Subject: Furnace for continuous carbon nanotube film

We build laboratory equipment, and university and battery groups keep asking us for one machine. It should grow carbon nanotubes from a mist of ethanol-based precursor carried by gas, and collect them continuously as film. Today they pair a tube furnace with home-made winding gear and lose most runs. We expect to sell 20 a year.

Three growth streams run side by side into one film. All three take the same dose of liquid, and each has its own gas setting. They use our stock alumina tubes: 25 mm outside, 20 mm bore, 1000 mm long. Growth is at up to 1450 °C. Users want sheets of at least 550 x 250 mm, collected at up to 9 m/min, and an eight-hour run without refilling by hand at 0.08 ml/min per stream.

The machine is rolled between rooms through doorways 900 mm clear. It then stands in a bay 2.0 m long, under an extraction hood whose rim is 1.35 m above the floor. The floors and lifts allow 300 kg. The site gives 230 V single phase on a 30 A circuit, argon, a premixed carrier and hydrogen at 2 bar through 1/4 inch tube, and a DN 80 extract duct drawing 100 m³/h.

Safety officers will ask two things. If a hydrogen hose comes off inside the machine, the mixture there must stay below 10,000 ppm. The furnace's outer panels must stay below 70 °C.

Works cost should be at most 30,000 euro. We are a sheet-metal and light machining shop with two fitters. We have no money for press tools or moulds, and large panels have to be deburred by hand.

**Design reasoning**

**What the film, the doorway and the hood fix**

1. **Working sizes.** A 550 mm sheet needs a winding circumference of at least 550 mm, so a drum of 175 mm or more. Eight hours at 0.08 ml/min is 38 ml per stream. The 30 A circuit caps the whole input at 6.9 kW, and the doorway caps the depth at 900 mm over the knobs.

2. **Tubes nearly level, drum beside the furnace.** A vertical furnace over a drum is the obvious alternative. A base 90 mm up, a 200 mm drum, a 1000 mm tube and 71 mm to the inlet elbow add up to 1361 mm. That is over the hood's 1350 before any gap for the film. So the furnace stands on a cabinet at the right, and the drum runs over a lower bench at the left.

3. **Tilt of 7°.** Over 1000 mm the tubes fall 122 mm toward the open outlets. Liquid that reaches a tube runs into the heat, away from the inlet seals. At 15° the three-tube bundle would take 145 of the chamber's 155 mm height. At 7° it takes about 102.

4. **Bolted frame, 1500 x 800.** It is 30-series aluminium slot profile with corner brackets and T-nuts. A welded steel frame needs a jig, straightening and coating in one piece, which 20 a year won't repay. The brackets also carry the panels' threads. Four levelling castors, rated 250 kg each, let it roll and then stand still.

**Reaching 1450 °C from a 30 A socket**

5. **Elements.** Metal wire has no margin at 1450 °C. Silicon carbide would serve, but its resistance climbs with age, so a replaced element no longer matches its row. Eight molybdenum disilicide U elements hang in two rows beside the tubes, 22 mm clear of them. The price is low resistance and a transformer.

6. **Transformer.** With 70 turns to 13, 23 A at 230 V becomes 124 A at 43 V. The hot elements' 0.33 ohm then give 124² x 0.33 = 5.1 kW. A thyristor starts the transformer softly and limits the current.

7. **Lining.** The chamber is 290 x 180 x 155 mm inside. Around it stand 40 mm of class 1800 alumina fibre and then 45 to 95 mm of class 1430 board. The lining fills 0.061 m³: about 24 kg in fibre at 400 kg/m³, against 61 kg in brick at 1000. Brick would put the machine over 300 kg. With 0.5 m² mean area, 0.1 m thickness and 0.3 W/mK, the walls lose about 2.1 kW at 1450 °C. More than half the power is left for heating up and for the openings.

8. **Cooling.** Two fans draw air through the cabinet and blow it between the lining's casing and the housing, out of a slotted lid. A cross-flow blower cools the element straps.

**Getting mist in and keeping hydrogen diluted**

9. **Syringes.** A peristaltic pump pulses, and its hose swells in solvent. One bought pump with a single pusher gives three glass syringes the same dose: 27 mm bore over 90 mm stroke is 51.5 ml each. It refills them from a 1 l can behind the closed door.

10. **Mist chambers in an extracted box.** Misting at the tubes' high ends would put solvent beside warm flanges in the open room. So three ultrasonic heads sit in a stainless box with pump, can and gas valves, and 1/4 inch steel pipes carry the mist up. We estimate a 2% loss on the way, to be tested. The welded floor pan can hold all 1.2 l of the liquid if it leaks.

11. **Limit the leak at its source.** A 0.2 mm orifice in the hydrogen valve passes about 3.5 l/min at 2 bar. The duct draws 1667 l/min from the box, half of it by way of the console with the flowmeters. A pulled hose gives 2100 ppm in the box and 4200 in the console. Each has a detector.

12. **Seals out in the cool.** The inlet flanges stand about 140 mm outside the housing. Two O-rings of 3 mm cord in a 2.5 mm gap are squeezed 17% on each tube, whose inlet end is ground for them. The outlet end is free to grow. Each alumina injector ends in the hot zone, 38 mm uphill of its middle. A steel adapter takes the pipe's load past it. The flanges may approach 150 °C in reach of a hand. So a slotted stainless guard encloses them, their adapters and elbows, and the bare tube up to the housing. Its floor stays on the housing, notched for the risers; the rest comes off by four screws.

**Winding a web that can't be pulled sideways**

13. **Move the drum, not the film.** A traversing guide would drag a fragile web sideways. Instead the drum's carriage travels 300 mm on two miniature rails, driven by a 12 x 4 ball screw. The travel is 150 mm either side of the tubes' centre, so the 400 mm drum still reaches 50 mm past that centre at both ends.

14. **Drum.** Cast acrylic tube of 200 x 5 mm is a stock size and gives 628 mm of film. A stepper drives it through a 1:1 toothed belt at up to 16 rpm. The bearing holders and the motor plate sit in slots, for tensioning and slackening the belt. Slow as it is, an open belt could draw a finger in at either pulley. So a milled guard on the carriage encloses the belt and both pulleys, with a steel sheet behind them; it comes off before the belt is slackened.

15. **Clear outlet guard.** Five cemented polycarbonate sheets shield the outlets from draughts and hands. They hang on the housing and touch neither tubes nor deck.

**Making 20 a year without tooling**

- Frame: sawn profile; only the corner posts are tapped.
- Panels, housing, door, trays and inlet guard: laser-cut and folded, mostly 1.5 mm, deburred by hand before folding. Folded edges stiffen panels that are screwed only at their corners.
- Feed box: folded stainless 304, its floor pan welded in tight.
- Slide, carriage and belt guard: milled aluminium 6061; the slide's body is sawn from 6063 channel, then milled.
- Flanges, adapters, mist caps and cups: turned and milled 316.
- Lining: boards sawn to size; tube bores drilled at 7° in a jig.
- Transformer: laser-cut laminations and a wound coil.
- Bought: elements, tubes, pump, syringes, valves, flowmeters, mist heads, motors, ball screw, rails, controls and castors.

**Order of assembly**

1. Bolt the frame with its T-nuts in place; add floors and castors.
2. Fit partition, transformer, the gear plate wired on the bench, feed box and pump.
3. Fit the deck and tray, then the welded housing with its fans and console.
4. Lower in the lined casing; hang the elements; add busbars.
5. Fit the right panel with its gas valves, and the inlet guard's floor. Slide in the tubes from the right and add the risers. The feed pipes and mist chambers go in through the hatch opening; connect the hoses in the box, then fit the hatch.
6. Hang the outlet guard and slide on the inlet guard; fit slide, carriage, drum, belt and belt guard.
7. Fit the door, finish the wiring, then close panels, canopy and lid.
8. Test earthing, leaks and trips; bake out.

**Check against the brief**

- Doorway 900 mm: met, 854 over open flowmeter knobs and rear screw heads, and 878 if a rear castor swings outward.
- Bay 2.0 m: met, 1775 mm over the inlet guard.
- Hood 1.35 m: met, 1187 mm.
- Mass 300 kg: 272 kg by estimate; to be weighed.
- 30 A circuit: met, about 24.4 A: 23 for the heater, 1 for the controls and 0.4 for fans and blower.
- 1450 °C: elements and hot lining are rated above it; to be tested.
- Sheet 550 x 250: met, 628 mm round and 300 mm of traverse.
- 9 m/min: met, 16 x 0.628 = 10 m/min.
- Eight hours: met, 51.5 / 0.08 = 10.7 h.
- Stream settings: met; one pusher doses all three alike, and each has its own needle valve and flowmeter.
- One film from three streams: not shown. The outlets stand 48 mm apart, and a growth trial must show that their webs join on the drum.
- Stock tubes: open. The seals suit 25 mm tube, but one end of each must be ground, which the buyer has yet to agree.
- Site connections: met; three 1/4 inch gas inlets and an 80 mm duct socket.
- Hydrogen under 10,000 ppm: to be tested. The calculated mean is 4200 at worst with the duct drawing, but it will be higher close to the leak. Any hydrogen in the premixed carrier adds to it; the buyer must state that share.
- Panels under 70 °C: to be tested. The walls' 2.1 kW would warm 100 m³/h of air by 63 K, so the fans' flow through the housing has to be worked out first.
- 30,000 euro: not costed; a priced parts list and shop hours must settle it before release. Bolted profile, untooled sheet and the bought pump serve it.

Weak spots: four safeguards are missed. There is no separate stop button; the selector drops the heater's contactor. A latching emergency stop beside the drum must cut the 24 V supply to drives, pump, mist heads, contactor and gas valves. The safety relay feeds all of these but the drives, whose contact and wiring have to be worked out. No switch watches carrier flow, and air could meet hydrogen and ethanol in a hot tube. Once growth runs, a flow switch in each stream must stop mist, hydrogen and premixed carrier, and open the argon purge; the flow at which it trips and its wiring have to be worked out. The open outlets depend on the hood; an airflow switch in its duct must trigger the same shutdown, and its place and setting have to be settled with each site. Nothing keeps fingers from the drum's carriage, which passes 4.5 mm over the traverse motor and can push with 1300 N; a guard, or a sensing edge that stops the drive, has to be designed. The inlet guard keeps some heat around the seals; their temperature and its own need measuring. The strap contacts should settle near 220 °C, which needs measuring.

Next:

1. Work out these four safeguards and draw them into the model below, which has none of them yet.
2. Try the stop and every switch with argon before hydrogen is connected.
3. Work out the fans' flow and the cost, and settle the ground tubes and the carrier's hydrogen share with the buyer.
4. Run the tests left open above. Release the machine only once they pass: they, step 3 and all four safeguards hold it up.

design.py (build123d, millimetres) builds the pieces and their assembly, and ends with product, the parts list, where each made piece names the folder of its shop programs. Its other words: bodies: what moves as one, the first standing still; joins: how the copies of a body hold; joints: a tree, each at 0 in the pose drawn; stops: copies that meet at the end of a range; couples: gears, screws, belts and cables; followers: pushed along until they touch; order: each copy with the way it comes from, and how far; show: about six seconds of the product at work; yearly: how many are made in a year; spec: the ratings, loads, sizes and flows of such a product; drives: what moves each axis; tools: tool points with their payload; unit: two parts of one bought reducer or screw; harnesses: wires and cables with their ends, holds and runs, cut to length. Part 1 of 7:

FILE: design.py
"""Continuous carbon nanotube mist CVD furnace: three inclined tubes, mist feed and a traversing drum."""

import math
from collections import defaultdict
from contextlib import contextmanager
from itertools import pairwise

from build123d import *


RIGHT, BACK, UP = Vector(1, 0, 0), Vector(0, 1, 0), Vector(0, 0, 1)
LEFT, FRONT, DOWN = -RIGHT, -BACK, -UP
CUT = Mode.SUBTRACT
CLEAR = {3: 3.4, 4: 4.5, 5: 5.5, 6: 6.6, 8: 9}
COUNTERBORE = {3: 6, 4: 8, 5: 10, 6: 11, 8: 14}
PITCH = {3: 0.5, 4: 0.7, 5: 0.8, 6: 1, 8: 1.25}
TAP_DRILL = {3: 2.5, 4: 3.3, 5: 4.2, 6: 5, 8: 6.8}
LEAD_IN, TIGHT, SLIP = 0.5, 0.02, 0.03  # chamfer of a seat; N7 under a dowel; play of a shaft or pilot in an H7 bore
CAP_HEAD = {3: (5.5, 2.5), 4: (7, 3), 5: (8.5, 4), 6: (10, 5), 8: (13, 6)}  # ISO 4762: head, key
BUTTON_HEAD = {3: (5.7, 2), 4: (7.6, 2.5), 5: (9.5, 3), 6: (10.5, 4)}  # ISO 7380: head, key
NUT = {4: (7, 3.2), 5: (8, 4.7), 6: (10, 5.2), 8: (13, 6.8)}  # ISO 4032: across flats, height
WASHER_T = 1.6  # a serrated washer M6, drawn tight
SPRING_WASHER = {6: (6.4, 14, 1.5), 8: (8.4, 18, 2)}  # DIN 6796, drawn tight: bore, outside, thickness
WAVE_WASHER = (4.3, 9, 0.5)  # DIN 137 M4, drawn tight
CLINCH, CLINCH_SHANK = {3: (4.2, 6.3, 1.5), 4: (5.4, 7.9, 2)}, 0.9  # self-clinching nuts: hole, body, height
RING_W, RING_T, RING_BARREL, RING_END = 11, 1, 6, 16  # DIN 46234 ring terminal up to 6 mm2
PALM_W, PALM_T, CRIMP_D, CRIMP_END = 20, 3.5, 14, 36  # tubular cable lug for 50 mm2
CLIP_REACH, CLIP_T = 8, 1.6  # P-clips: screw from the cable, band


def grid(us, vs):
    return [(u, v) for u in us for v in vs]


def corners(width, height):
    return grid((-width / 2, width / 2), (-height / 2, height / 2))


def row(count, pitch):
    return [(k - (count - 1) / 2) * pitch for k in range(count)]


def shifted(spots, du, dv):
    return [(u + du, v + dv) for u, v in spots]


# ---- Frame: x from its left face, y from its front face
LENGTH, DEPTH = 1500, 800
CELL, WIDE = 30, 60  # 30-series profile, slot 8
HALF = CELL / 2
CORE, CORE_TAP = TAP_DRILL[8], 22
SLOT = [(5, 0), (5, -0.8), (4.1, -0.8), (4.1, -2.2), (8.25, -2.2), (8.25, -5), (4.25, -9)]
PROFILE_R, VOID = 2, [(4.5, 12.8), (4.5, 9), (9, 4.5), (9, -4.5), (4.5, -9), (4.5, -12.8)]
CASTOR_H, FOOT_T, FOOT_W = 75, 15, 100
BASE_Z, DECK_Z, SEAT_Z = CASTOR_H + FOOT_T, 670, 740
SILL_Z = BASE_Z + WIDE
STEP_X = 850
MID_Y = DEPTH / 2
BAY_X = (STEP_X + LENGTH) / 2
SHORT_POST, TALL_POST, MIDDLE_POST = DECK_Z - BASE_Z, SEAT_Z - BASE_Z, SEAT_Z - WIDE - SILL_Z
BOTTOM_RAIL, DECK_RAIL, SEAT_RAIL = LENGTH - 2 * WIDE, STEP_X - WIDE, LENGTH - WIDE - STEP_X
CROSS_RAIL = DEPTH - 2 * CELL
BRACKET_LEG, BRACKET_W, BRACKET_T, BRACKET_WEB, BRACKET_HOLE = 40, 27, 5, 5, 27
SHEET, PANEL_GAP, PANEL_SCREW, CORNER_GAP = 1.5, 0.5, 14, 0.2
PANEL_FOLD, FOLD_GAP = 18, 2.5  # depth of a panel's folded edges; their ends stop short of the brackets
FLOOR_T, FLOOR_INSET, FLOOR_GAP = 2, 5, 1
CASTOR_IN, CASTOR_HOLES = 36, corners(58, 58)
CASTOR_PLATE_T, WHEEL_D, WHEEL_W, WHEEL_X, PAD_X, PAD_LIFT = 4, 50, 25, 38, -11, 10
FOOT_CORES = [(HALF, HALF), (CELL + HALF, HALF), (HALF, CELL + HALF)]
FOOT_SLOTS = [(FOOT_W - HALF, HALF), (HALF, FOOT_W - HALF)]
FOOT_GRIP = 5

# ---- Deck and tray
TRAY_L, TRAY_W, TRAY_H, TRAY_T, TRAY_RIM = 590, 480, 30, 1, 28
TRAY_X = WIDE + TRAY_L / 2
TRAY_BAR_Y = TRAY_W / 2 + HALF
TRAY_SCREWS_X, TRAY_SCREWS_Y = row(2, 390), row(2, 360)
DECK_BAR_X = WIDE + TRAY_L + HALF
CABLE_HOLE, GROMMET_D, BUSH_D = (774, 125), 20, 12
CABLE_D, GROMMET_BORES, TIE_MOUNT_H = 6.5, row(2, 8), 5
SENSOR_HOLE = (278, 112)
PARTITION_HOLE, PARTITION_BUSH = (85, 420), (85, 610)  # y, z

# ---- Furnace housing: about the middle of its lower front edge
HOUSING_W, HOUSING_D, HOUSING_H = LENGTH - STEP_X, 630, 445
CREASE_H, LEAN = 265, 6.5
CONSOLE_D, SIDE_T, HEARTH_T, LEDGE = 180, 2, 3, 24
INNER_W = HOUSING_W - 2 * SIDE_T
LID_D, LID_SKIRT, LID_PLAY = HOUSING_D - CONSOLE_D, 35, 1
LID_SLOT, LID_SLOTS = (32, 5), grid(row(52, 11.3), row(6, 64))
LID_SCREWS = corners(HOUSING_W - 30, LID_D - 50)
COVER_W, COVER_H, COVER_Y, COVER_Z = 124, 386, 98, 224
COVER_SCREWS = grid(row(2, 102), (-182, -58, 182))
HEARTH_SCREWS = grid(row(2, HOUSING_W - CELL), (100, 260, 540))
SHIELD_Y, SHIELD_SCREWS, BROW_LIP = CONSOLE_D - PANEL_GAP, grid(row(3, 260), (14,)), 20
LIP_SCREWS = [(x, HOUSING_H - BROW_LIP + 7) for x, _ in SHIELD_SCREWS]  # the shield's top to the lip
FAN_X, FAN_Y, FAN_W, FAN_H, FAN_HOLES, FAN_WIRE = row(2, 140), 520, 120, 38, corners(105, 105), 1.6
FAN_HUB, FAN_STATOR, FAN_SHAFT, FAN_RPM = 50, (44, 30), 4, 2650
LID_TAB, SHIELD_BUSH, BLOWER_BUSH, HOUSING_STUD = 40, (-225, 355), (-180, 370), (-215, 450)
SCREEN_AT, SCREEN_W, SCREEN_H, SCREEN_T = (-128, 95), 196, 134, 7  # on the leaning face, from the crease
SCREEN_BODY, SCREEN_SCREWS = (172, 110, 32), corners(184, 122)
GLASS_H, DISPLAY = 90, (152, 82)
SELECTOR_AT, SELECTOR_D = (30, 97), 22
METER_X, METER_Z, METER_PORT, METER_AXIS = (2, 128.5, 255), 129, 58, 16
METER_PORTS, METER_SCREWS = grid((0,), row(2, 2 * METER_PORT)), corners(22, 148)
METER_FACE, METER_TICKS, TICK_PITCH = 27, 10, 8  # a long tick for each 0.1 l/min
FLOAT_D, FLOAT_TRAVEL, METER_TAPER = 4, 84, (4.05, 4.8)
SEAT_D, VALVE_SEAT, BONNET, STEM_PITCH, STEM_TURNS = 2, 11, (22, 33), 0.5, 2  # needle valve, so many turns from either stop
HOSE_BRACKET, HOSE_EYES, HOSE_BRACKET_SCREWS = (215, 275), grid(row(3, 30), (-50,)), grid(row(2, 50), (14,))
THERMOSTAT_AT, THERMOSTAT_SCREWS, THERMOSTAT_FOOT, THERMOSTAT_H = (30, 405), grid(row(2, 26), (0,)), 0.6, 12
DETECTOR_AT, DETECTOR_SCREWS, DETECTOR_CASE = (60, 345), grid(row(2, 60), (0,)), (48, 36, 25)  # under the console's roof
HOSE_BUSHES = [grid((min(x, HOSE_BRACKET[0]),), (85, 130)) for x in METER_X]  # to and from each meter
CABLE_BUSHES = {"probe": (-225, 100), "screen": (-175, 75), "blower": (-130, 130), "selector": (-60, 110), "detector": (-30, 110)}
FLOOR_BUSHES = [*CABLE_BUSHES.values(), *(spot for pair in HOSE_BUSHES for spot in pair)]
CONSOLE_INLETS = shifted(grid(row(4, 68), (42, 54, 152, 164)), -156, 0)  # the cabinet's cool air rises past the screen to the roof
CONSOLE_VENTS = shifted(grid(row(8, 12), (0,)), 65, 120)  # the exhaust draws it down past the contacts and then the hoses
CUT_OUT_AT = (-105, 330)  # under the floor, beside a bearer
FLOOR_SADDLES = {  # x, y and the way the cable runs
    **{f"hearth {k}": (-175, y, FRONT) for k, y in enumerate((540, 400, 260), 1)},
    **{f"rear {k}": (x - FAN_W / 2 - 10, 615, RIGHT) for k, x in enumerate(FAN_X, 1)},
}
SHIELD_SADDLES = {f"{name} {k}": (x, z) for name, (x, _) in CABLE_BUSHES.items() for k, z in enumerate((240, 120), 1)}
FLOOR_SADDLE_SCREWS = [(x + CLIP_REACH * way.Y, y - CLIP_REACH * way.X) for x, y, way in FLOOR_SADDLES.values()]
SHIELD_NUTS = shifted(SHIELD_SADDLES.values(), CLIP_REACH, -HEARTH_T) + shifted(THERMOSTAT_SCREWS, *THERMOSTAT_AT) + shifted(DETECTOR_SCREWS, *DETECTOR_AT)

# ---- The frame's openings: middle on the slots' plane, outward, along the width, width, height
BENCH_BAY = (DECK_RAIL, DECK_Z - WIDE - SILL_Z)
CABINET_BAY = (SEAT_RAIL - WIDE, MIDDLE_POST)
LEFT_BAY = (CROSS_RAIL, DECK_Z - CELL - SILL_Z)
RIGHT_BAY = (CROSS_RAIL, SEAT_Z - CELL - SILL_Z)
MIDDLE_BAY = (CROSS_RAIL, MIDDLE_POST)
STRIP_BAY = (TRAY_L, (CROSS_RAIL - TRAY_W) / 2 - CELL)
DECK_BAY = (STEP_X - DECK_BAR_X - HALF, CROSS_RAIL)
REAR_BAY = (SEAT_RAIL - CELL, DEPTH - CELL - HOUSING_D)
CABINET_Z, RIGHT_Z = SILL_Z + MIDDLE_POST / 2, SILL_Z + RIGHT_BAY[1] / 2
DECK_X = STEP_X - DECK_BAY[0] / 2
OPENINGS = {
    "bench front": ((WIDE + DECK_RAIL / 2, HALF, SILL_Z + BENCH_BAY[1] / 2), FRONT, RIGHT, *BENCH_BAY),
    "bench rear": ((WIDE + DECK_RAIL / 2, DEPTH - HALF, SILL_Z + BENCH_BAY[1] / 2), BACK, LEFT, *BENCH_BAY),
    "cabinet front": ((BAY_X, HALF, CABINET_Z), FRONT, RIGHT, *CABINET_BAY),
    "cabinet rear": ((BAY_X, DEPTH - HALF, CABINET_Z), BACK, LEFT, *CABINET_BAY),
    "left": ((HALF, MID_Y, SILL_Z + LEFT_BAY[1] / 2), LEFT, FRONT, *LEFT_BAY),
    "right": ((LENGTH - HALF, MID_Y, RIGHT_Z), RIGHT, BACK, *RIGHT_BAY),
    "middle": ((STEP_X + HALF, MID_Y, CABINET_Z), RIGHT, BACK, *MIDDLE_BAY),
    "front strip": ((TRAY_X, CELL + STRIP_BAY[1] / 2, DECK_Z - HALF), UP, RIGHT, *STRIP_BAY),
    "rear strip": ((TRAY_X, DEPTH - CELL - STRIP_BAY[1] / 2, DECK_Z - HALF), UP, RIGHT, *STRIP_BAY),
    "deck": ((DECK_X, MID_Y, DECK_Z - HALF), UP, RIGHT, *DECK_BAY),
    "rear deck": ((STEP_X + CELL + REAR_BAY[0] / 2, HOUSING_D + REAR_BAY[1] / 2, SEAT_Z - HALF), UP, RIGHT, *REAR_BAY),
}
VENT_SLOT, VENT_SLOTS, VENT_AT = (60, 6), grid(row(5, 80), row(18, 14)), (-50, -110)  # behind the transformer
FLOOR_VENTS = grid(row(2, 80), row(16, 14))  # under it
FLOOR_SEAM, FLOOR_STUD = STEP_X + CELL - FLOOR_INSET, (975, 565)
BENCH_FLOOR_SCREWS = grid((140, 480, 820), row(2, DEPTH - CELL)) + grid((HALF, STEP_X + HALF), (0,))
CABINET_FLOOR_SCREWS = grid((140, 590), row(2, DEPTH - CELL)) + [(HALF, 0)]

# ---- Door: about the middle of its face, z outward
DOOR_W, DOOR_H, DOOR_T, DOOR_GAP, JAMB_LIP = 412, 496, 20, 2, 12
PIVOT_IN, PIVOT_D, PIVOT_SHOULDER, PIVOT_HEAD, PIVOT_KEY = 10, 8, 6, (13, 5.5), 4  # ISO 7379
PIVOT_SIZE, PIVOT_THREAD, PIVOT_RELIEF, PIVOT_NECK = 6, 11, 2, 4.6  # 100 N on the open door puts 1500 N on each, and 370 MPa on its neck
PIVOT_X = PIVOT_IN - DOOR_W / 2
PIVOT_WASHER, PIVOT_SCREWS, PIVOT_GRIP = 1.6, (18, 38), 5
PIVOT_H = (MIDDLE_POST - DOOR_H) / 2 - PIVOT_WASHER
DOOR_SWING = 100
LATCH_AT, LATCH_W, LATCH_L, LATCH_T = (154, 52), 33, 130, 8
LATCH_SCREWS, LATCH_PIN, CAM_Z, CAM_T = [(0, -30), (0, -95)], 10, -DOOR_T - SHEET, 3
CAM_FLAT, CAM_WING, CAM_DRAW = 4, 20, 6
DOOR_STUD, STUD_L, STUD_COLLAR = (-110, -60), 16, 0.8
SWITCH_X, SWITCH_Y, SWITCH_DROP, SWITCH_NECK, SWITCH_STROKE, SWITCH_SCREWS = 1330, 28, 50, 12, (-2, 3), row(2, 26)  # door switch

# ---- Right side: y, z
GAS_INLETS = grid((95, 155, 215), (580,))
INLET_AT, INLET_W, INLET_H, INLET_SCREWS = (235, 240), 110, 150, corners(94, 134)
BREAKER_UP, BREAKER_NOSE, BREAKER_SCREWS = 28, (36, 45), grid((0,), row(2, 58))
GLAND_UP, GLAND_D, CORD_D = -44, 25, 14
BREAKER_BODY, EARTH_STUD, EARTH_STUD_L, PANEL_STUD, INLET_STUD = (80, 52), (310, SILL_Z - HALF), 35, (380, 260), (28, -16)

# ---- Reactor: the upper tube's middle, and the way toward its high end
TUBE_D, TUBE_BORE, TUBE_L, TILT, TUBE_PITCH, TUBE_Z = 25, 20, 1000, 7, 48, 955
TUBE_WAY = Vector(math.cos(math.radians(TILT)), 0, math.sin(math.radians(TILT)))
TUBE_DOWN = BACK.cross(TUBE_WAY)
TUBE_DROP = TUBE_PITCH * math.sin(math.radians(60))
TUBES = [Vector(BAY_X, MID_Y, TUBE_Z)] + [Vector(BAY_X, MID_Y + y, TUBE_Z - TUBE_DROP) for y in row(2, TUBE_PITCH)]
PIPE_D, PIPE_BORE, INJECTOR_L, INJECTOR_BORE = 6.35, 4.55, 500, 4
NIPPLE_D, NIPPLE_PITCH, PANEL_HOLE = 11.11, 1.27, 11.5  # 1/4 inch twin-ferrule fitting, 7/16-20
NIPPLE_BORE, NIPPLE_L, NOSE_D, NOSE_L = 6.5, 8, 8.6, 14  # the flange's stud and its plain nose, both from the flange's back
NUT_AF, NUT_L, NUT_THREAD, SOCKET, ELBOW_LEG, BULKHEAD_L = 14.3, 12.7, 7, 15, 27, 22
FLANGE_D, FLANGE_FLATS, FLANGE_BACK, FLANGE_COLLAR, FLANGE_L, FLANGE_LIP = 38, 36, 4, 6, 24, 3
FLANGE_THREAD, FLANGE_PITCH, FLANGE_BORE, RELIEF_W, RELIEF_H = 34, 1, TUBE_D + 1, 2, 0.9
SEAL_BORE, SEAL_FLOOR, SEAL_ROOM, SEAL_CORD, SPACER_L = 30, 12, 3.4, 3, 4
SEAL_STACK = SEAL_FLOOR + 2 * (SEAL_ROOM + SPACER_L)
GLAND_REACH = SEAL_STACK - FLANGE_COLLAR - 1
ADAPTER_AT, INJECTOR_AT, ELBOW_AT = FLANGE_BACK, 38, 71  # beyond the tube's end
ADAPTER_L, ADAPTER_HEX = ELBOW_AT - ELBOW_LEG + SOCKET - ADAPTER_AT, INJECTOR_AT - ADAPTER_AT
ADAPTER_NECK, ADAPTER_WAIST, ADAPTER_COLLAR = 11, (18, 22), 3
NIPPLE_CORE, ADAPTER_TAP, ADAPTER_CORE, MIST_WAY = 9.9, 9, 11.5, 4.5
# The adapter seats on the flange's back, so that no spanner changes the squeeze of its two rings: 20%, in closed grooves filled to 75%.
MOUTH_BORE, MOUTH_CORD, GRIP_BORE, GRIP_CORD, GRIP_ROOM = 11.7, 1.5, 8.7, 1.5, 2  # toward the room; on the injector
RING_LEAD, INJECTOR_LEAD = 15, 1.2  # ISO 3601-2 lead-ins for the injector's ring: their angle, and the length of the injector's
INJECTOR_TIP = PIPE_D - 2 * INJECTOR_LEAD * math.tan(math.radians(RING_LEAD))
GRIP_LEAD = (NIPPLE_CORE - GRIP_BORE) / 2 / math.tan(math.radians(RING_LEAD))
RISER_KNEE, RISER_R = 55, 25
PIPE_Z = (612, 580, 580)
PIPE_START, STUB_R, STUB_SLANT = 1488, 15, 40  # a chamber's stub meets its feed pipe in the bulkhead
ELBOWS = [tube + TUBE_WAY * (TUBE_L / 2 + ELBOW_AT) for tube in TUBES]
RISER_X = (ELBOWS[0] + TUBE_DOWN * RISER_KNEE).X

# ---- Mist chambers and gas
# A pool of 8 ml stands 25 deep on each upward transducer. Coarse drops and condensate run back into it, and the cup holds 80 ml.
# At 2.4 MHz ethanol breaks into drops of 0.002 to 0.003. In 1 l/min of argon they sink 0.06 along the longest level pipe, which
# costs 2% of them, and their Stokes number in the elbows is 0.008.
NOZZLE_X, NOZZLE_Y, NOZZLE_Z = (1365, 1295, 1435), TUBES[-1].Y, 536
NOZZLE_W, NOZZLE_H, NOZZLE_ROOF, NOZZLE_ROOM = 65, 28, 10, 40
TOP_PORTS = OUTLET_PORT, GAS_PORT, RELIEF_PORT = [(15, 0), (-7.5, 13), (-7.5, -13)]
FRONT_PORTS = PURGE_PORT, LIQUID_PORT = grid(row(2, 22), (-19,))
FRONT_PORT_L, NOZZLE_SCREWS = 22, grid(row(2, 48), (-NOZZLE_ROOF,))
CUP_THREAD, CUP_PITCH, SPIGOT_L, CUP_GROOVE, CUP_GROOVE_W, CUP_MOUTH, CUP_CORD = 48, 1.5, 14, 45.6, 3, 48.8, 2
CUP_D, CUP_L, CUP_BORE, CUP_FUNNEL, WELL_D, CUP_FOOT = 54, 100, CUP_THREAD - CUP_PITCH, (50, 63), 20, 30
HEAD_THREAD, HEAD_PITCH, HEAD_STUD, HEAD_FACE, HEAD_SEAL, HEAD_D, HEAD_L, POOL_H = 18, 1.5, 12, 16, (18.2, 24, 1.5), 26, 40, 25
HEAD_PLUG_D, HEAD_PLUG_L = 8, 7  # M8, 3 pins, IEC 61076-2-104: the lead comes off before the cup is unscrewed
PORT_D, PORT_PITCH, PORT_CORE, PORT_STUD, STAND_OFF = 9.73, 0.907, 8.8, 8, 1.5  # ISO 7-1: taper studs R1/8, on PTFE tape in Rp1/8
CONNECTOR_L, ARRESTER_L, RELIEF_VALVE_L, CHECK_VALVE_L, RESTRICTOR_L, SMALL_CONNECTOR_L = 22, 45, 28, 24, 32, 18
UNION_L, UNION_SOCKET, UNION_BRANCH, LUER, LIQUID_D, LIQUID_BORE = 22, 8, 14, (4.4, 4), 1.6, 1
SMALL_HOSE_D, SMALL_HOSE_BORE = 3.2, 1.6
VALVE_W, VALVE_BODY, VALVE_L, VALVE_COIL, GAUGE_PORT, PURGE_SWITCH_L = 22, (20, 46), 64, 45, 26, 30
# At 2 bar the orifices pass 3.5 l/min of hydrogen or 3.2 of argon to the meters, and the purge gives each tube of 0.31 l 0.45 l/min.
ORIFICES, PURGE_ORIFICE = {"Hydrogen valve": 0.2, "Gas valve": 0.4, "Purge valve": 1}, 0.15
GAS_BLOCK_W, GAS_BLOCK_ENDS, GALLERY_D, GALLERY_ENDS = 25, (80, 260), 7, (160, 210)  # the gas block, along y
CARRIER_PORTS, RISING_PORT, PURGE_PORTS = (95, 125), 110, (215, 240)

# ---- Hot chamber
ROOM_L, ROOM_W, ROOM_H = 290, 180, 155
HOT_T, BACKING_T, BACKING_SIDE, BACKING_END, REBATE = 40, 45, 60, 95, 10
BACKING_BORE, LINING_BORE = TUBE_D + 1, TUBE_D + 3
HOT_L, HOT_W, HOT_H = ROOM_L + 2 * HOT_T, ROOM_W + 2 * HOT_T, ROOM_H + 2 * HOT_T
LINING_L, LINING_W, LINING_H = HOT_L + 2 * BACKING_END, HOT_W + 2 * BACKING_SIDE, HOT_H + 2 * BACKING_T
BEARER_W, BEARER_H, BEARER_X, BEARER_Y = 40, 20, row(2, 310), row(2, 300)
LINING = Vector(BAY_X, MID_Y, SEAT_Z + HEARTH_T + BEARER_H + SHEET)
ROOF = LINING + UP * LINING_H
HOT_ENDS = [LINING + (x, 0, BACKING_T + HOT_T) for x in row(2, ROOM_L + HOT_T)]
BACKING_ENDS = [LINING + (x, 0, BACKING_T) for x in row(2, HOT_L + BACKING_END)]
CASING_ENDS = [LINING + (x, 0, -SHEET) for x in row(2, LINING_L + SHEET)]
CASING_SCREWS, CASING_SKIRT, CASING_SCREW_DOWN, BEARER_WALL, BEARER_R, FLOOR_BEVEL = row(3, 240), 20, 12, 2.5, 4, 2
ELEMENT_PITCH, ELEMENT_ROWS, SHANKS, COLD_D, HOT_D = 70, 124, 30, 12, 6
ELEMENTS = grid(row(4, ELEMENT_PITCH), row(2, ELEMENT_ROWS))
COLD_L, HOT_LEG, TERMINAL_H, WELD_TAPER = 180, 130, 80, 15  # the tapers hang wholly below the roof
PLUG_L, PLUG_W, PLUG_HEAD, STRAP_Z, STRAP_H = 50, 22, 12, 58, 20
JAW_L, JAW_BACK, JAW_H, JAW_GAP = 54, 12, 16, 1.5  # a holder's two jaws, about the plane of the shanks
PROBE_D, PROBE_L, PROBE_SCREWS = 8, 110, grid(row(2, 44), (0,))
PROBE_CLIPS, PROBE_CABLE_D, LUG_W, LUG_H, LIFTING_EYE = [(-160, 0, 0), (SHIELD_BUSH[0], -130, 90)], 6, 50, 36, 20
PROBE_CLIP_SCREWS = [(x - CLIP_REACH, y) if turn else (x, y + CLIP_REACH) for x, y, turn in PROBE_CLIPS]
SCREW_ROOM = (12, 8)  # recesses in the roof for the tips of screws
BAR_W, BAR_T, BAR_X, BAR_Y, BAR_FOOT, BAR_BOLT = 20, 3, (160, 200), LINING_W / 2 + 20, 675, 690
POST_H, POST_Y, BRAID_T = 55, ((100, 160), (-25, 160)), 4
POSTS = [(x, y) for x, ys in zip(BAR_X, POST_Y) for y in ys]
BUSBARS, BAR_LAPS = ("Short busbar", "Busbar"), row(2, -ELEMENT_ROWS)  # to the rear and the front row of elements
BAR_TOP, FREE_SHANK = SHEET + POST_H + BAR_T, ELEMENTS[-1][0] + SHANKS / 2
BAR_GUIDE, BAR_GUIDE_SCREWS, BAR_SLOT = (sum(BAR_X) / 2, MID_Y + BAR_Y), grid(row(2, 70), (-24,)), 4
CANOPY_AT, CANOPY_SIZE, CANOPY_H, CANOPY_POSTS = (40, 55), (420, 330, 2), 85, grid((-155, 235), (-95, 170))  # over all that is bare and live
# The blower sends 125 m3/h along the canopy's underside, at 2.5 m/s or more past the straps. Each shank brings up 40 W, and
# sheds them from 50 cm2 at 48 W/m2K into air of 55 C: the aluminium contacts stay at 220 C, where they bear 300.
BLOWER_AT, BLOWER_D, BLOWER_L, BLOWER_AXIS, BLOWER_H, BLOWER_RPM = (0, -150), 45, 300, 50, 82, 2300
BLOWER_FRONT, BLOWER_MOUTH, BLOWER_SCREWS, BLOWER_LEAD = -26, 38, grid(row(2, 280), (-32, 44)), 22
ROOF_NUTS = PROBE_SCREWS + PROBE_CLIP_SCREWS + shifted(BLOWER_SCREWS, *BLOWER_AT)

# ---- Outlet guard
GUARD_L, GUARD_W, GUARD_H, GUARD_T, GUARD_Z = 297, 260, 236, 5, 885
GUARD_PORT, GUARD_SCREWS = 150, corners(220, 196)
KEYHOLE_EYE, KEYHOLE_SLOT, KEYHOLE_DROP = 8, 5, 7

# ---- Inlet guard, from the housing's right side
CAGE_L, CAGE_W, CAGE_H, CAGE_Z = 272, 170, 138, 1052  # 15 or more from all that is hot
CAGE_LIP, CAGE_RIM, CAGE_SIDE_X, CAGE_SIDE_Z = 16, 20, 90, 10
CAGE_TOP_SCREWS, CAGE_FLOOR_SCREWS = grid(row(2, 100), (9,)), grid(row(2, 100), (-CAGE_H - 9,))
CAGE_SLOT, CAGE_LEVELS, RISER_NOTCH = (60, 5), range(-100, -29, 14), 9

# ---- Traverse slide: about the middle of its underside
DRUM_X, DRUM_Y, SLIDE_Z = 343, 300, DECK_Z + TRAY_T
SLIDE_Y, SLIDE_L, SLIDE_W, SLIDE_H, SLIDE_WALL, SLIDE_FLOOR = 94, 594, 86, 46, 10, 7
END_T, END_H, REAR_END_W, END_SCREWS = 12, 57, 160, grid(row(2, 76), (13, 40))
SCREW_H, SCREW_D, JOURNAL, JOURNAL_THREAD, DRIVE_END, LEAD = 30, 12, 8, 4.5, (6, 16), 4  # ball screw 12 x 4
SCREW_BEARING, DRUM_BEARING = (8, 12.5, 22, 7), (10, 15.1, 26, 8)  # 708 or 608, and 6000: bore, inner ring, outside, width
SCREW_ABUTMENT, DRUM_ABUTMENT = 18, 21  # bores of the shoulders, which touch the outer rings only
FIXED_SEAT, FREE_SEAT, DRUM_SEAT = 2 * SCREW_BEARING[3], SCREW_BEARING[3] + 1, DRUM_BEARING[3] + 0.25  # depths
BOSS_W, BOSS_T, BOSS_FOOT = 32, 5, 14  # behind the fixed pair
GUIDE_W, GUIDE_X, GUIDE_L, GUIDE_HOLES, GUIDE_H = 9, row(2, 44), 440, row(22, 20), 10  # miniature guide
GUIDE_SCREWS = GUIDE_HOLES[1:10:4] + GUIDE_HOLES[12::4]
RUNNER_Y, RUNNER_HOLES = row(2, 70), corners(15, 16)
LAND_W, LAND_H, RAIL_SEAT = 2 * GUIDE_X[1] - GUIDE_W, SLIDE_FLOOR + 1, 14  # the rails butt against the land between their seats
RAIL_SEATS = row(2, LAND_W + RAIL_SEAT)
SLIDE_FEET = grid(RAIL_SEATS, row(2, 2 * TRAY_BAR_Y))
SADDLE_L, SADDLE_TOP, SADDLE_SCREWS, SADDLE_GRIP = 120, 63, corners(76, 104), 32.5
SADDLE_W, SADDLE_FOOT, SADDLE_WING, SADDLE_GAP, SADDLE_DECK = 64.6, SLIDE_FLOOR + GUIDE_H, SLIDE_H + 1.5, 66, END_H - 2
RUNNER_SCREWS = [(x + u, y + v) for x, y in grid(GUIDE_X, RUNNER_Y) for u, v in RUNNER_HOLES]
DOWEL_D, DOWEL_L, DOWELS = 4, 16, [(-38, -15), (38, 15)]
BALL_NUT_D, BALL_NUT_L, BALL_NUT_HOLES, BALL_FLANGE, BALL_FLANGE_D, SCREW_WAY = 22, 27, corners(27.7, 16), 8, 42, 15
NIPPLE_SEAT = BALL_FLANGE_D / 2 - 0.5
STRIP_W, STRIP_SCREWS = 62, row(2, 30)
MOTOR_W, MOTOR_PILOT, MOTOR_HOLES, MOTOR_FLANGE, MOTOR_SHAFT = 57, 38.1, corners(47.14, 47.14), 5, 8  # NEMA 23
TRAVERSE_MOTOR_L, DRUM_MOTOR_L, MOUNT_L, MOUNT_FLOOR, KEY_PORT, MOTOR_WAY = 76, 100, 38, 3, 6, 24
MOTOR_CAPS, MOTOR_TIES = (24, 12), corners(32, 32)
COUPLING_AT, COUPLING_L, COUPLING_SCREWS = 5, 25, (9, 26)  # from the front end's face
TRAVEL = (-50, 250)
BUFFER_D, BUFFER_L, BUFFERS, OVERRUN = 8, 8, grid(row(2, 54), (12.5,)), 3
STOP_T, STOP_BASE, STOP_H, STOP_SCREWS = 20, 5, 16.5, row(2, 24)  # for the stalled motor's 1300 N
STOP_FACES = [DRUM_Y + end + math.copysign(SADDLE_L / 2 + OVERRUN + BUFFER_L, end) for end in TRAVEL]
GREASE_PORT, GREASE_Y = 8, DRUM_Y + TRAVEL[1] - (SADDLE_L + BALL_FLANGE) / 2  # meets the nut's nipple at the rear end of the travel
SENSOR_RAIL, SENSOR_RAIL_SCREWS, FLAG_Y, FLAG_W = (15, 350, 40), (60, 270), 169, 18
SENSOR_Y = [FLAG_Y + end + math.copysign(FLAG_W / 2, end) for end in TRAVEL]  # the flag's edge trips each at its end of the travel
SENSOR_W, SENSOR_SCREWS, SENSOR_SCREW_H, FLAG_SCREWS, FLAG_T = 14, row(2, 14), 36, grid((-51,), row(2, 10)), 4
SENSOR_CABLE_D, SENSOR_CLIPS = 3.5, grid((100, 235), (20,))

# ---- Carriage and drum
DRUM_D, DRUM_L, DRUM_WALL, DRUM_Z = 200, 400, 5, 866
PLATE_T, CARRIAGE_W, CARRIAGE_L = 10, 150, 446
CARRIAGE_Z = SLIDE_Z + SADDLE_TOP
STAND_Z, STAND_H, STAND_CHAMFER, STAND_SCREWS = CARRIAGE_Z + PLATE_T, 116, 19, row(2, 100)
STAND_RECESS, RECESS_W, RECESS_FOOT, SLOT_L = 3, 56, 17, 32
HOLDER_W, HOLDER_DROP, HOLDER_SCREWS = 44, 80, [(-15, -66), (0, -57), (15, -66)]
WALL_X, WALL_H, WALL_SCREW_H = row(2, 126), 38, 31
SUNK_M4, SUNK_M5 = 4.5, 5.5
DISC_T, DISC_IN, HUB_D, HUB_FLANGE, HUB_L, HUB_CIRCLE, HUB_SET = 8, 12, 22, 4, 13, 31, 9
DISC_SEAT, HUB_FLANGE_D, HUB_PILOT = DRUM_D - 2 * DRUM_WALL + 2, 40, (18, 5)
SHAFT_D, SHAFT_FRONT, SHAFT_REAR, FLAT, FLAT_L = 12, 248, 226, 0.5, 8
SHOULDER = CARRIAGE_L / 2 - 2 * PLATE_T
BELT_L, BELT_W, BELT_T, TEETH, TOOTH_PITCH, TOOTH_W, TOOTH_H = 520, 15, 1.7, 18, 5, 3, 2.1  # 5M toothed belt
PULLEY_D, PULLEY_Y, PULLEY_L, PULLEY_SET = 27.5, 50, 26, 22.5
SHAFT_FLATS = grid((SHAFT_D,), row(2, DRUM_L - 2 * (DISC_IN - HUB_SET))) + [(DRUM_BEARING[0], DRUM_Y - PULLEY_Y - PULLEY_SET)]
MOTOR_Z, MOTOR_PLATE_W, MOTOR_PLATE_SCREWS, WING_L = 704, 60, row(2, 34), 135
MOTOR_SHIFT = (-23, 2)  # in its slots; pushed in, it slackens the belt's centres by 14
BELT_SPAN = (BELT_L - TEETH * TOOTH_PITCH) / 2
MOTOR_OUT = math.sqrt(BELT_SPAN**2 - (DRUM_Z - MOTOR_Z) ** 2)
BELT_GUARD_W, BELT_GUARD_H, BELT_GUARD_WALL, BELT_GUARD_GRIP, BELT_POST_D = 45, 30, 2.5, 7, 14
BELT_BACK_L, BELT_BACK_HOLE = 185, 30  # below its end, the motor plate closes the guard
BELT_GUARD_SCREWS, BELT_BACK_SCREWS = grid((50, 105), (0,)), grid((68, 88), (0,))  # along the belt from the drum's axis, between its runs

# ---- Cabinet
BED_X, BED_BARS, BED_Z = 1250, row(2, 200), BASE_Z + CELL
CABINET_FLOOR_SCREWS += [(LENGTH - BED_X - BED_BARS[0], 0)]
STAND_Y, PUMP_STAND, GEAR_T = 235, (280, 300, 200), 2
PUMP_STAND_FEET, PUMP_SCREWS = grid(BED_BARS, row(2, PUMP_STAND[1] + 32)), corners(150, 100)
PUMP_X, PUMP_Y, PUMP_L, PUMP_W, PUMP_H, PUMP_TRAVEL, PUMP_LEAD = 1300, 210, 240, 170, 70, 90, (-60, 30)
SYRINGES, PUMP_ROD_H, SYRINGE_Y, SYRINGE_H = row(3, 44), 84, 14, 116
SYRINGE_D, SYRINGE_BORE, BARREL_X, BARREL_L, PUSHER_X, PUSHER_SCREWS = 30, 27, 22, PUMP_TRAVEL + 14, -100, grid(SYRINGES, (-4,))
BARREL_FLATS = 34  # across a barrel's flange
CRADLE_X, CRADLE_W, CRADLE_TOP, CLAMP_X, CLAMP_STUDS, CLAMP_STUD_TOP = 16, 136, SYRINGE_H - 8, 65, row(2, 44), SYRINGE_H + 60
CLAMP_W, CLAMP_T, PAD_T, PAD_SQUEEZE, CLAMP_SPRING = 20, 6, 3, 0.3, (0.8, 7, 15)  # the spring's wire, outside and fitted length
THUMB_L, SEALING_T = 16, 1
GEAR_Y, GEAR_W, GEAR_H, GEAR_SPACER = 370, 480, MIDDLE_POST + WIDE, 6
GEAR_SCREWS = corners(GEAR_W - 40, GEAR_H - CELL)

# ---- Feed box: from its lower front left corner
# The site draws 100 m3/h from it, half by way of the console, and so keeps it 50 Pa under the cabinet.
# A pulled hose passes 3.5 l/min of hydrogen through its valve's orifice: 2100 ppm in the box and 4200 in the console.
# Each has a detector that trips at 200 ppm; 40000 would burn.
BOX_X, BOX_Y, BOX_Z, BOX_GAP, BOX_LIP = 1160, 72, BED_Z + PUMP_STAND[2], 1, 20
BOX_L, BOX_D, BOX_H = LENGTH - SHEET - BOX_GAP - BOX_X, 386, SEAT_Z - BOX_GAP - BOX_Z
BOX_SCREWS, BOX_PUMP_SCREWS = grid((20, 215), (30, 245)), shifted(PUMP_SCREWS, PUMP_X - BOX_X, PUMP_Y - BOX_Y)
HATCH_AT, HATCH_W, HATCH_H, HATCH_LAP, HATCH_SCREWS = (160, 150), 280, 240, 18, grid((-120, 30), row(2, 258))
EXHAUST_AT, EXHAUST_D, EXHAUST_BORE = (55, 270), 84, 80  # a socket for the nipple of a DN 80 duct
PUMP_BUSH, LEADS_BUSH, LEADS_D = (263, 50), (350, 370), 10.5  # in the left wall: y, z; the bundle of seven leads
CAN_SIZE, CAN_PLAY, CAN_FENCE, CAN_SPOUT, CAN_PORTS = (95, 100, 115), 1, 40, 40, grid((-38, -28, -18), (123,))
CAN_AT = (SHEET + CAN_PLAY + CAN_SIZE[0] / 2, BOX_D - SHEET - CAN_PLAY - CAN_SIZE[1] / 2)
MONITORS, MONITOR_H, MONITOR_T = {"Exhaust switch": (205, 370), "Gas detector": (285, 370)}, 50, 30

# ---- Transformer, about the middle of its feet
# EI 240 core at 1.4 T, windings at 1.6 A/mm2: 130 W of iron loss and 60 W of copper loss warm it by 50 K in the fans' intake.
TRANSFORMER_Y, LIMB, STACK, LAMINATION = 610, 80, 140, 0.5
CORE_W, YOKE, WINDOW_H = 3 * LIMB, LIMB / 2, 1.5 * LIMB
ANGLE_W, ANGLE_T, ANGLE_PITCH, CORE_HOLE = 40, 4, 60, 10
BUSH_FLANGE = (18, 2)  # the bolts are insulated from the clamps, with which they would make a shorted turn
GAUGE, COIL_Z = ANGLE_T + YOKE / 2, ANGLE_T + YOKE  # the line of an angle's holes, from its heel; the window's sill
CLAMP_TOP, CORE_BOLTS, ANGLE_SCREWS = 2 * COIL_Z + WINDOW_H, grid(BED_BARS, (GAUGE,)), grid(row(3, ANGLE_PITCH), (GAUGE,))
FOOT_BOLTS = grid(BED_BARS, (30,))  # beyond the tips of the core's bolts
MAINS_VOLTS, MAINS_AMPS, HERTZ, PRIMARY_TURNS, SECONDARY_TURNS = 230, 23, 50, 70, 13
ELEMENT_AMPS = round(MAINS_AMPS * PRIMARY_TURNS / SECONDARY_TURNS)  # 5 kW in the hot elements' 0.33 ohm, 5.2 with the transformer's losses
EYE_PLAY, EYE_R, CHEEK_T, COIL_H, CREEPAGE = 1, 2, 3, 113, 3
FORMER_OUT, PRIMARY_OUT, BARRIER_OUT, SECONDARY_OUT, CHEEK_OUT = 3, 16, 18, 30, 36  # from the coil's eye
TAILS, TAIL_X, TAIL_CRANK, TAIL_BOLT = ("Long secondary tail", "Secondary tail"), row(2, 40), 20, 240
TAIL_FEET = [COIL_Z + CHEEK_T + COIL_H / 2 + z for z in row(2, 100)]  # the first and the last turn of the secondary's single layer
TAIL_ROOT = STACK / 2 + EYE_PLAY + SECONDARY_OUT
TAIL_Y = TAIL_ROOT + TAIL_CRANK + BAR_T / 2
BLOCK_X, BLOCK_DEPTH, BLOCK_PITCH, BLOCK_ENTRY = -ANGLE_PITCH / 2, 30, 12, 12  # primary terminals
LEAD_OUT = (BLOCK_X + BLOCK_PITCH / 2, -STACK / 2 - EYE_PLAY - (FORMER_OUT + PRIMARY_OUT) / 2)

# ---- On the gear plate, from its middle: u toward the back and v upward
HAT_H, WIRE_H = 7.5, 22  # top-hat rail 35 x 7.5; height of the wire entries over the plate
RAILS = {"control": (-15, 183, 400), "supply": (-65, -18, 80), "mains": (60, -236, 300)}  # u, v, length
DEVICES = {  # rail, u, width, height, depth, terminals on each side
    "Controller": ("control", -135, 130, 90, 75, 24),
    "Temperature module": ("control", -35, 60, 90, 75, 10),
    "Temperature limiter": ("control", 18, 45, 90, 100, 8),
    "Output module": ("control", 90, 98, 90, 75, 28),
    "Safety relay": ("control", 162.5, 45, 90, 100, 8),
    "Power supply": ("supply", -65, 40, 125, 113, 5),
    "Fuse holder": ("mains", -50, 54, 107, 76, 2),
    "Contactor": ("mains", 14, 56, 84, 95, 4),
    "Terminal strip": ("mains", 100, 98, 56, 44, 12),
    "Earth terminals": ("mains", 176, 49, 56, 44, 6),
}
DUCT_W, DUCT_T, DUCT_PITCH, DUCT_FINGER, DUCT_SILL, DUCT_END, RAIL_END = 40, 1.5, 12.5, 5, 8, 25, 8
DUCTS = {  # u, v, length, direction
    "Field duct": (-65, 275, 250, 0),
    "Control duct": (-10, 92, 400, 0),
    "Mains duct": (45, -145, 300, 0),
    "Coil duct": (0, -26.5, 196, 90),
    "Riser duct": (215.5, 45, 420, 90),
}
RAIL_SCREWS = [(u + a, v) for u, v, length in RAILS.values() for a in row(2, length - 2 * RAIL_END)]
DUCT_SCREWS = [(u, v + a) if upright else (u + a, v) for u, v, length, upright in DUCTS.values() for a in row(2, length - 2 * DUCT_END)]
DRIVERS, DRIVER_SCREWS, DRIVER_L, DRIVER_H = grid((-185, -130), (-5,)), grid((0,), row(2, 110)), 98, 76
THYRISTOR_AT, THYRISTOR_SCREWS, THYRISTOR_L, DEVICE_FOOT = (110, -25), corners(70, 156), 140, 3
DEVICE_SCREWS = [(u + a, v + b) for u, v in DRIVERS for a, b in DRIVER_SCREWS] + shifted(THYRISTOR_SCREWS, *THYRISTOR_AT)


# ---- Features, used inside BuildPart


def at(origin, z=UP, x=None):
    """The place at origin whose z and x axes point as given."""
    z = Vector(z)
    return Location(Plane(origin, x or (RIGHT if abs(z.X) < 1e-6 else BACK), z))


def block(x0, x1, y0, y1, z0, z1, mode=Mode.ADD):
    with Locations(((x0 + x1) / 2, (y0 + y1) / 2, (z0 + z1) / 2)):
        Box(abs(x1 - x0), abs(y1 - y0), abs(z1 - z0), mode=mode)


def rounds(d, z0, z1, spots=((0, 0),), plane=Plane.XY, mode=Mode.ADD):
    """Cylinders square to the plane, from z0 to z1."""
    with BuildSketch(plane.offset(z0)) as sketch:
        with Locations(*spots):
            Circle(d / 2)
    extrude(sketch.sketch, z1 - z0, plane.z_dir, mode=mode)


def holes(d, z0, z1, spots=((0, 0),), plane=Plane.XY):
    rounds(d, z0, z1, spots, plane, CUT)


def tapped(d, mouth, depth, spots=((0, 0),), plane=Plane.XY):
    """Blind threads that run depth along the plane's normal; the core is drilled three pitches further."""
    holes(d, mouth, mouth + depth, spots, plane)
    holes(TAP_DRILL[d], mouth, mouth + depth + math.copysign(3 * PITCH[d], depth), spots, plane)


def pipe_ports(depth, spots=((0, 0),), plane=Plane.XY):
    """Rp1/8 threads that open in the plane; their core is drilled to depth."""
    holes(PORT_D, -PORT_STUD, 0, spots, plane)
    holes(PORT_CORE, -depth, 0, spots, plane)


def bearing_seat(bearing, depth, mouth, inward):
    """An H7 seat with its lead-in; the standing outer ring slides in it."""
    r = bearing[2] / 2
    section = outline([(0, 0), (r + LEAD_IN, 0), (r, LEAD_IN), (r, depth), (0, depth)], Plane(mouth, RIGHT, RIGHT.cross(inward)))
    revolve(section, Axis(mouth, inward), mode=CUT)


def pads(width, height, z0, z1, radius=0, spots=((0, 0),), plane=Plane.XY, mode=Mode.ADD):
    """Rectangles with round corners; with a radius of half the shorter side, slots."""
    with BuildSketch(plane.offset(z0)) as sketch:
        with Locations(*spots):
            if 2 * radius == min(width, height):
                SlotOverall(max(width, height), 2 * radius, rotation=90 * (height > width))
            elif radius:
                RectangleRounded(width, height, radius)
            else:
                Rectangle(width, height)
    extrude(sketch.sketch, z1 - z0, plane.z_dir, mode=mode)


def pockets(width, height, z0, z1, radius=0, spots=((0, 0),), plane=Plane.XY):
    pads(width, height, z0, z1, radius, spots, plane, CUT)


def hexagon(across, z0, z1, plane=Plane.XY, mode=Mode.ADD):
    with BuildSketch(plane.offset(z0)) as sketch:
        RegularPolygon(across / 2, 6, major_radius=False)
    extrude(sketch.sketch, z1 - z0, plane.z_dir, mode=mode)


def outline(points, plane):
    """A closed sketch through (u, v) or (u, v, corner radius)."""
    with BuildSketch(plane) as sketch:
        Polygon(*[point[:2] for point in points], align=None)
        for u, v, radius in (point for point in points if len(point) == 3):
            fillet(sketch.vertices().sort_by_distance((u, v, 0))[0], radius)
    return sketch.sketch


def prism(points, z0, z1, plane=Plane.XY, mode=Mode.ADD):
    extrude(outline(points, plane.offset(z0)), z1 - z0, plane.z_dir, mode=mode)


def turned(points, mode=Mode.ADD):
    """The profile (radius, z), revolved about z."""
    revolve(outline(points, Plane.XZ), Axis.Z, mode=mode)


def both_sides(points):
    """An outline from its right half."""
    return points + [(-u, *rest) for u, *rest in reversed(points)]


def folded(path, thickness, z0, z1, plane):
    """Sheet along the middle line path, bent at an inside radius of one thickness."""
    points = [Vector(point) for point in path]
    ways = [(b - a).normalized() for a, b in zip(points, points[1:])]
    faces = {1: [], -1: []}
    for point, before, after in zip(points, [ways[0], *ways], [*ways, ways[-1]]):
        shift = UP.cross(before + after) * (thickness / 2 / (1 + before.dot(after)))
        turn = before.cross(after).Z
        for side, face in faces.items():
            corner = point + shift * side
            radius = [thickness if turn * side > 0 else 2 * thickness] if abs(turn) > 1e-6 else []
            face.append((corner.X, corner.Y, *radius))
    prism(faces[1] + faces[-1][::-1], z0, z1, plane)


def pan(length, width, floor, rim, t):
    """Four walls folded from the floor's outer face to the rim; they close to a narrow gap over a relief at each corner."""
    way, relief, short = math.copysign(t, rim - floor), 2.5 * t, t + CORNER_GAP
    pads(length - 4 * t, width - 4 * t, floor, floor + way)
    pockets(2 * relief, 2 * relief, floor, floor + way, t / 2, corners(length, width))
    for across, along, plane in ((length, width, Plane.XZ), (width, length, Plane.YZ)):
        wall = (across - t) / 2
        folded(both_sides([(wall, rim), (wall, floor + way / 2)]), t, relief - along / 2, along / 2 - relief, plane)
        pads(t, abs(rim - floor) - relief, short - along / 2, along / 2 - short, 0, grid((-wall, wall), ((floor + 2.5 * way + rim) / 2,)), plane)


def tube_bores(d, origin):
    """Passages for the three reactor tubes, in a piece that stands at origin."""
    with Locations(*[at(tube - origin, TUBE_WAY) for tube in TUBES]):
        Cylinder(d / 2, TUBE_L, mode=CUT)


def tube_crossings(origin):
    """Where the tubes pass a sheet that stands square to x at origin, as y and z from there."""
    spots = [tube + TUBE_WAY * ((origin.X - tube.X) / TUBE_WAY.X) - origin for tube in TUBES]
    return [(spot.Y, spot.Z) for spot in spots]


# ---- Standard parts


def shank(d, length):
    return [(0, -length), (0.4 * d, -length), (d / 2, 0.1 * d - length), (d / 2, 0)]


def make_cap_screw(d, length):
    head, key = CAP_HEAD[d]
    with BuildPart() as screw:
        turned([*shank(d, length), (head / 2, 0), (head / 2, 0.9 * d), (0.45 * head, d), (0, d)])
        hexagon(key, 0.45 * d, d, mode=CUT)
    return screw.part

def make_button_screw(d, length):
    head, key = BUTTON_HEAD[d]
    with BuildPart() as screw:
        with BuildSketch(Plane.XZ):
            with BuildLine():
                rim, crown = (head / 2, 0.08 * d), (0.65 * key, 0.55 * d)
                Polyline(crown, (0, 0.55 * d), *shank(d, length), (head / 2, 0), rim)
                RadiusArc(crown, rim, 0.6 * head)
            make_face()
        revolve(axis=Axis.Z)
        hexagon(key, 0.2 * d, d, mode=CUT)
    return screw.part


def make_set_screw(d, length):
    with BuildPart() as screw:
        turned([*shank(d, length), (0, 0)])
        hexagon(d / 2, -d / 2, 0, mode=CUT)
    return screw.part


def make_thumb_screw():
    with BuildPart() as screw:  # DIN 464 M4
        turned([*shank(4, THUMB_L), (4, 0), (4, 6), (8, 6), (8, 9.5), (0, 9.5)])
    return screw.part


def make_knurled_nut():
    with BuildPart() as nut:  # DIN 466 M4
        turned([(2, 0), (4, 0), (4, 5.2), (8, 5.2), (8, 9.2), (2, 9.2)])
    return nut.part


def make_nut(d, across, height):
    with BuildPart() as nut:
        hexagon(across, 0, height)
        holes(d, 0, height)
    return nut.part


def make_clinch_nut(d):
    hole, body, height = CLINCH[d]
    with BuildPart() as nut:
        turned([(d / 2, -CLINCH_SHANK), (hole / 2, -CLINCH_SHANK), (hole / 2, 0), (body / 2, 0), (body / 2, height), (d / 2, height)])
    return nut.part


def make_ring(bore, outside, length):
    with BuildPart() as ring:
        rounds(outside, 0, length)
        holes(bore, 0, length)
    return ring.part


def make_serrated_washer():
    with BuildPart() as washer:
        add(make_ring(6.4, 12, WASHER_T))
        with PolarLocations(6, 12):
            Box(3, 0.6, 2 * WASHER_T, mode=CUT)
    return washer.part


def make_dowel():
    with BuildPart() as dowel:
        rounds(DOWEL_D, 0, DOWEL_L)
        chamfer(dowel.edges().filter_by(GeomType.CIRCLE), 0.4)
    return dowel.part


def make_inner_ring(bore, ring, outside, width):
    return make_ring(bore, ring, width)


def make_outer_ring(bore, ring, outside, width):
    return make_ring(ring + 0.1, outside, width)


def make_grommet(hole, sheet, bores=(0,), d=CABLE_D):
    """Push-in grommet: a flange in front and a bead behind."""
    neck, bead, flange = hole / 2 - 0.1, hole / 2 + 0.5, hole / 2 + 2
    with BuildPart() as grommet:
        turned([(0, -sheet - 2), (bead, -sheet - 2, 1), (bead, -sheet), (neck, -sheet), (neck, 0), (flange, 0), (flange, 2, 1), (0, 2)])
        holes(d, -sheet - 2, 2, grid((0,), bores))
    return grommet.part


def make_tie_mount():
    """Self-adhesive; the cable runs along x over its bridge"""
    with BuildPart() as mount:
        pads(19, 19, 0, 2, 2)
        pads(9, 7, 2, TIE_MOUNT_H)
        pockets(5, 7, 2, 3.8)
    return mount.part


def make_tie_saddle():
    """Screwed on, and laced with an ETFE tie; the cable runs along x over its bridge"""
    with BuildPart() as saddle:
        block(-4.5, 4.5, 0, CLIP_REACH + 4, 0, CLIP_T)
        pads(9, 7, 0, TIE_MOUNT_H)
        pockets(5, 7, 2, 3.8)
        holes(CLEAR[3], 0, CLIP_T, [(0, CLIP_REACH)])
    return saddle.part


def make_cable_clip(d):
    """P-clip; the cable runs along x over its origin"""
    eye = [(0, d / 2 + 1)]
    with BuildPart() as clip:
        block(-4, 4, 0, CLIP_REACH + 4, 0, CLIP_T)
        rounds(d + 1.8, -4, 4, eye, Plane.YZ)
        holes(d, -4, 4, eye, Plane.YZ)
        holes(CLEAR[3], 0, CLIP_T, [(0, CLIP_REACH)])
    return clip.part


def make_stud(d, length, collar=0):
    """From z = 0 upward; a weld stud has a collar"""
    with BuildPart() as stud:
        turned([(r, -z) for r, z in shank(d, length)] + [(0, 0)])
        if collar:
            rounds(d + 1.5, 0, collar)
    return stud.part


# ---- Frame


def profile(length, cells=2, tapped=False):
    """30 x 60 or 30 x 30 slot-8 profile along z, its width along x."""
    width, cores = cells * CELL, grid(row(cells, CELL), (0,))
    mouths = [Pos(x, side * HALF) * Rot(Z=90 - 90 * side) for x, _ in cores for side in (1, -1)]
    mouths += [Pos(side * width / 2, 0) * Rot(Z=-90 * side) for side in (1, -1)]
    with BuildPart() as bar:
        with BuildSketch():
            RectangleRounded(width, CELL, PROFILE_R)
            with Locations(*mouths):
                Polygon(*both_sides(SLOT), align=None, mode=CUT)
            with Locations(*cores):
                Circle(CORE / 2, mode=CUT)
            if cells == 2:
                Polygon(*both_sides(VOID), align=None, mode=CUT)
        extrude(amount=length)
        if tapped:
            holes(8, 0, CORE_TAP, cores)
    return bar.part


def make_short_post():
    return profile(SHORT_POST, tapped=True)


def make_tall_post():
    return profile(TALL_POST, tapped=True)


def make_middle_post():
    return profile(MIDDLE_POST)


def make_bottom_rail():
    return profile(BOTTOM_RAIL)


def make_deck_rail():
    return profile(DECK_RAIL)


def make_furnace_rail():
    return profile(SEAT_RAIL)


def make_cross_rail():
    return profile(CROSS_RAIL)


def make_cross_bar():
    return profile(CROSS_RAIL, cells=1)


def make_tray_bar():
    return profile(TRAY_L, cells=1)


def make_slot_strip(length):
    with BuildPart() as strip:
        prism(both_sides([(4.9, 0), (4.9, -0.8), (4.05, -0.8), (4.05, -2.2), (4.8, -2.2), (3.9, -5), (3.3, -5), (3.3, -0.8)]), 0, length)
    return strip.part


def make_t_nut():
    """Its origin is on the profile's face; x runs along the slot."""
    with BuildPart() as nut:
        prism(both_sides([(3.9, -1), (3.9, -2.2), (7.8, -2.2), (7.8, -4.9), (4.7, -8)]), -8, 8, Plane.YZ)
        holes(6, -8, 0)
    return nut.part


def make_corner_bracket():
    leg, foot, half = BRACKET_LEG, BRACKET_T, BRACKET_W / 2
    with BuildPart() as bracket:
        prism([(0, 0), (leg, 0), (leg, foot), (foot, leg), (0, leg)], -half, half)
        block(foot, leg, foot, leg, BRACKET_WEB - half, half - BRACKET_WEB, CUT)
        holes(CLEAR[6], 0, foot, [(BRACKET_HOLE, 0)], Plane.YZ)
        holes(CLEAR[6], -foot, 0, [(BRACKET_HOLE, 0)], Plane.XZ)
        holes(5, -half, half, [(PANEL_SCREW, PANEL_SCREW)])
    return bracket.part
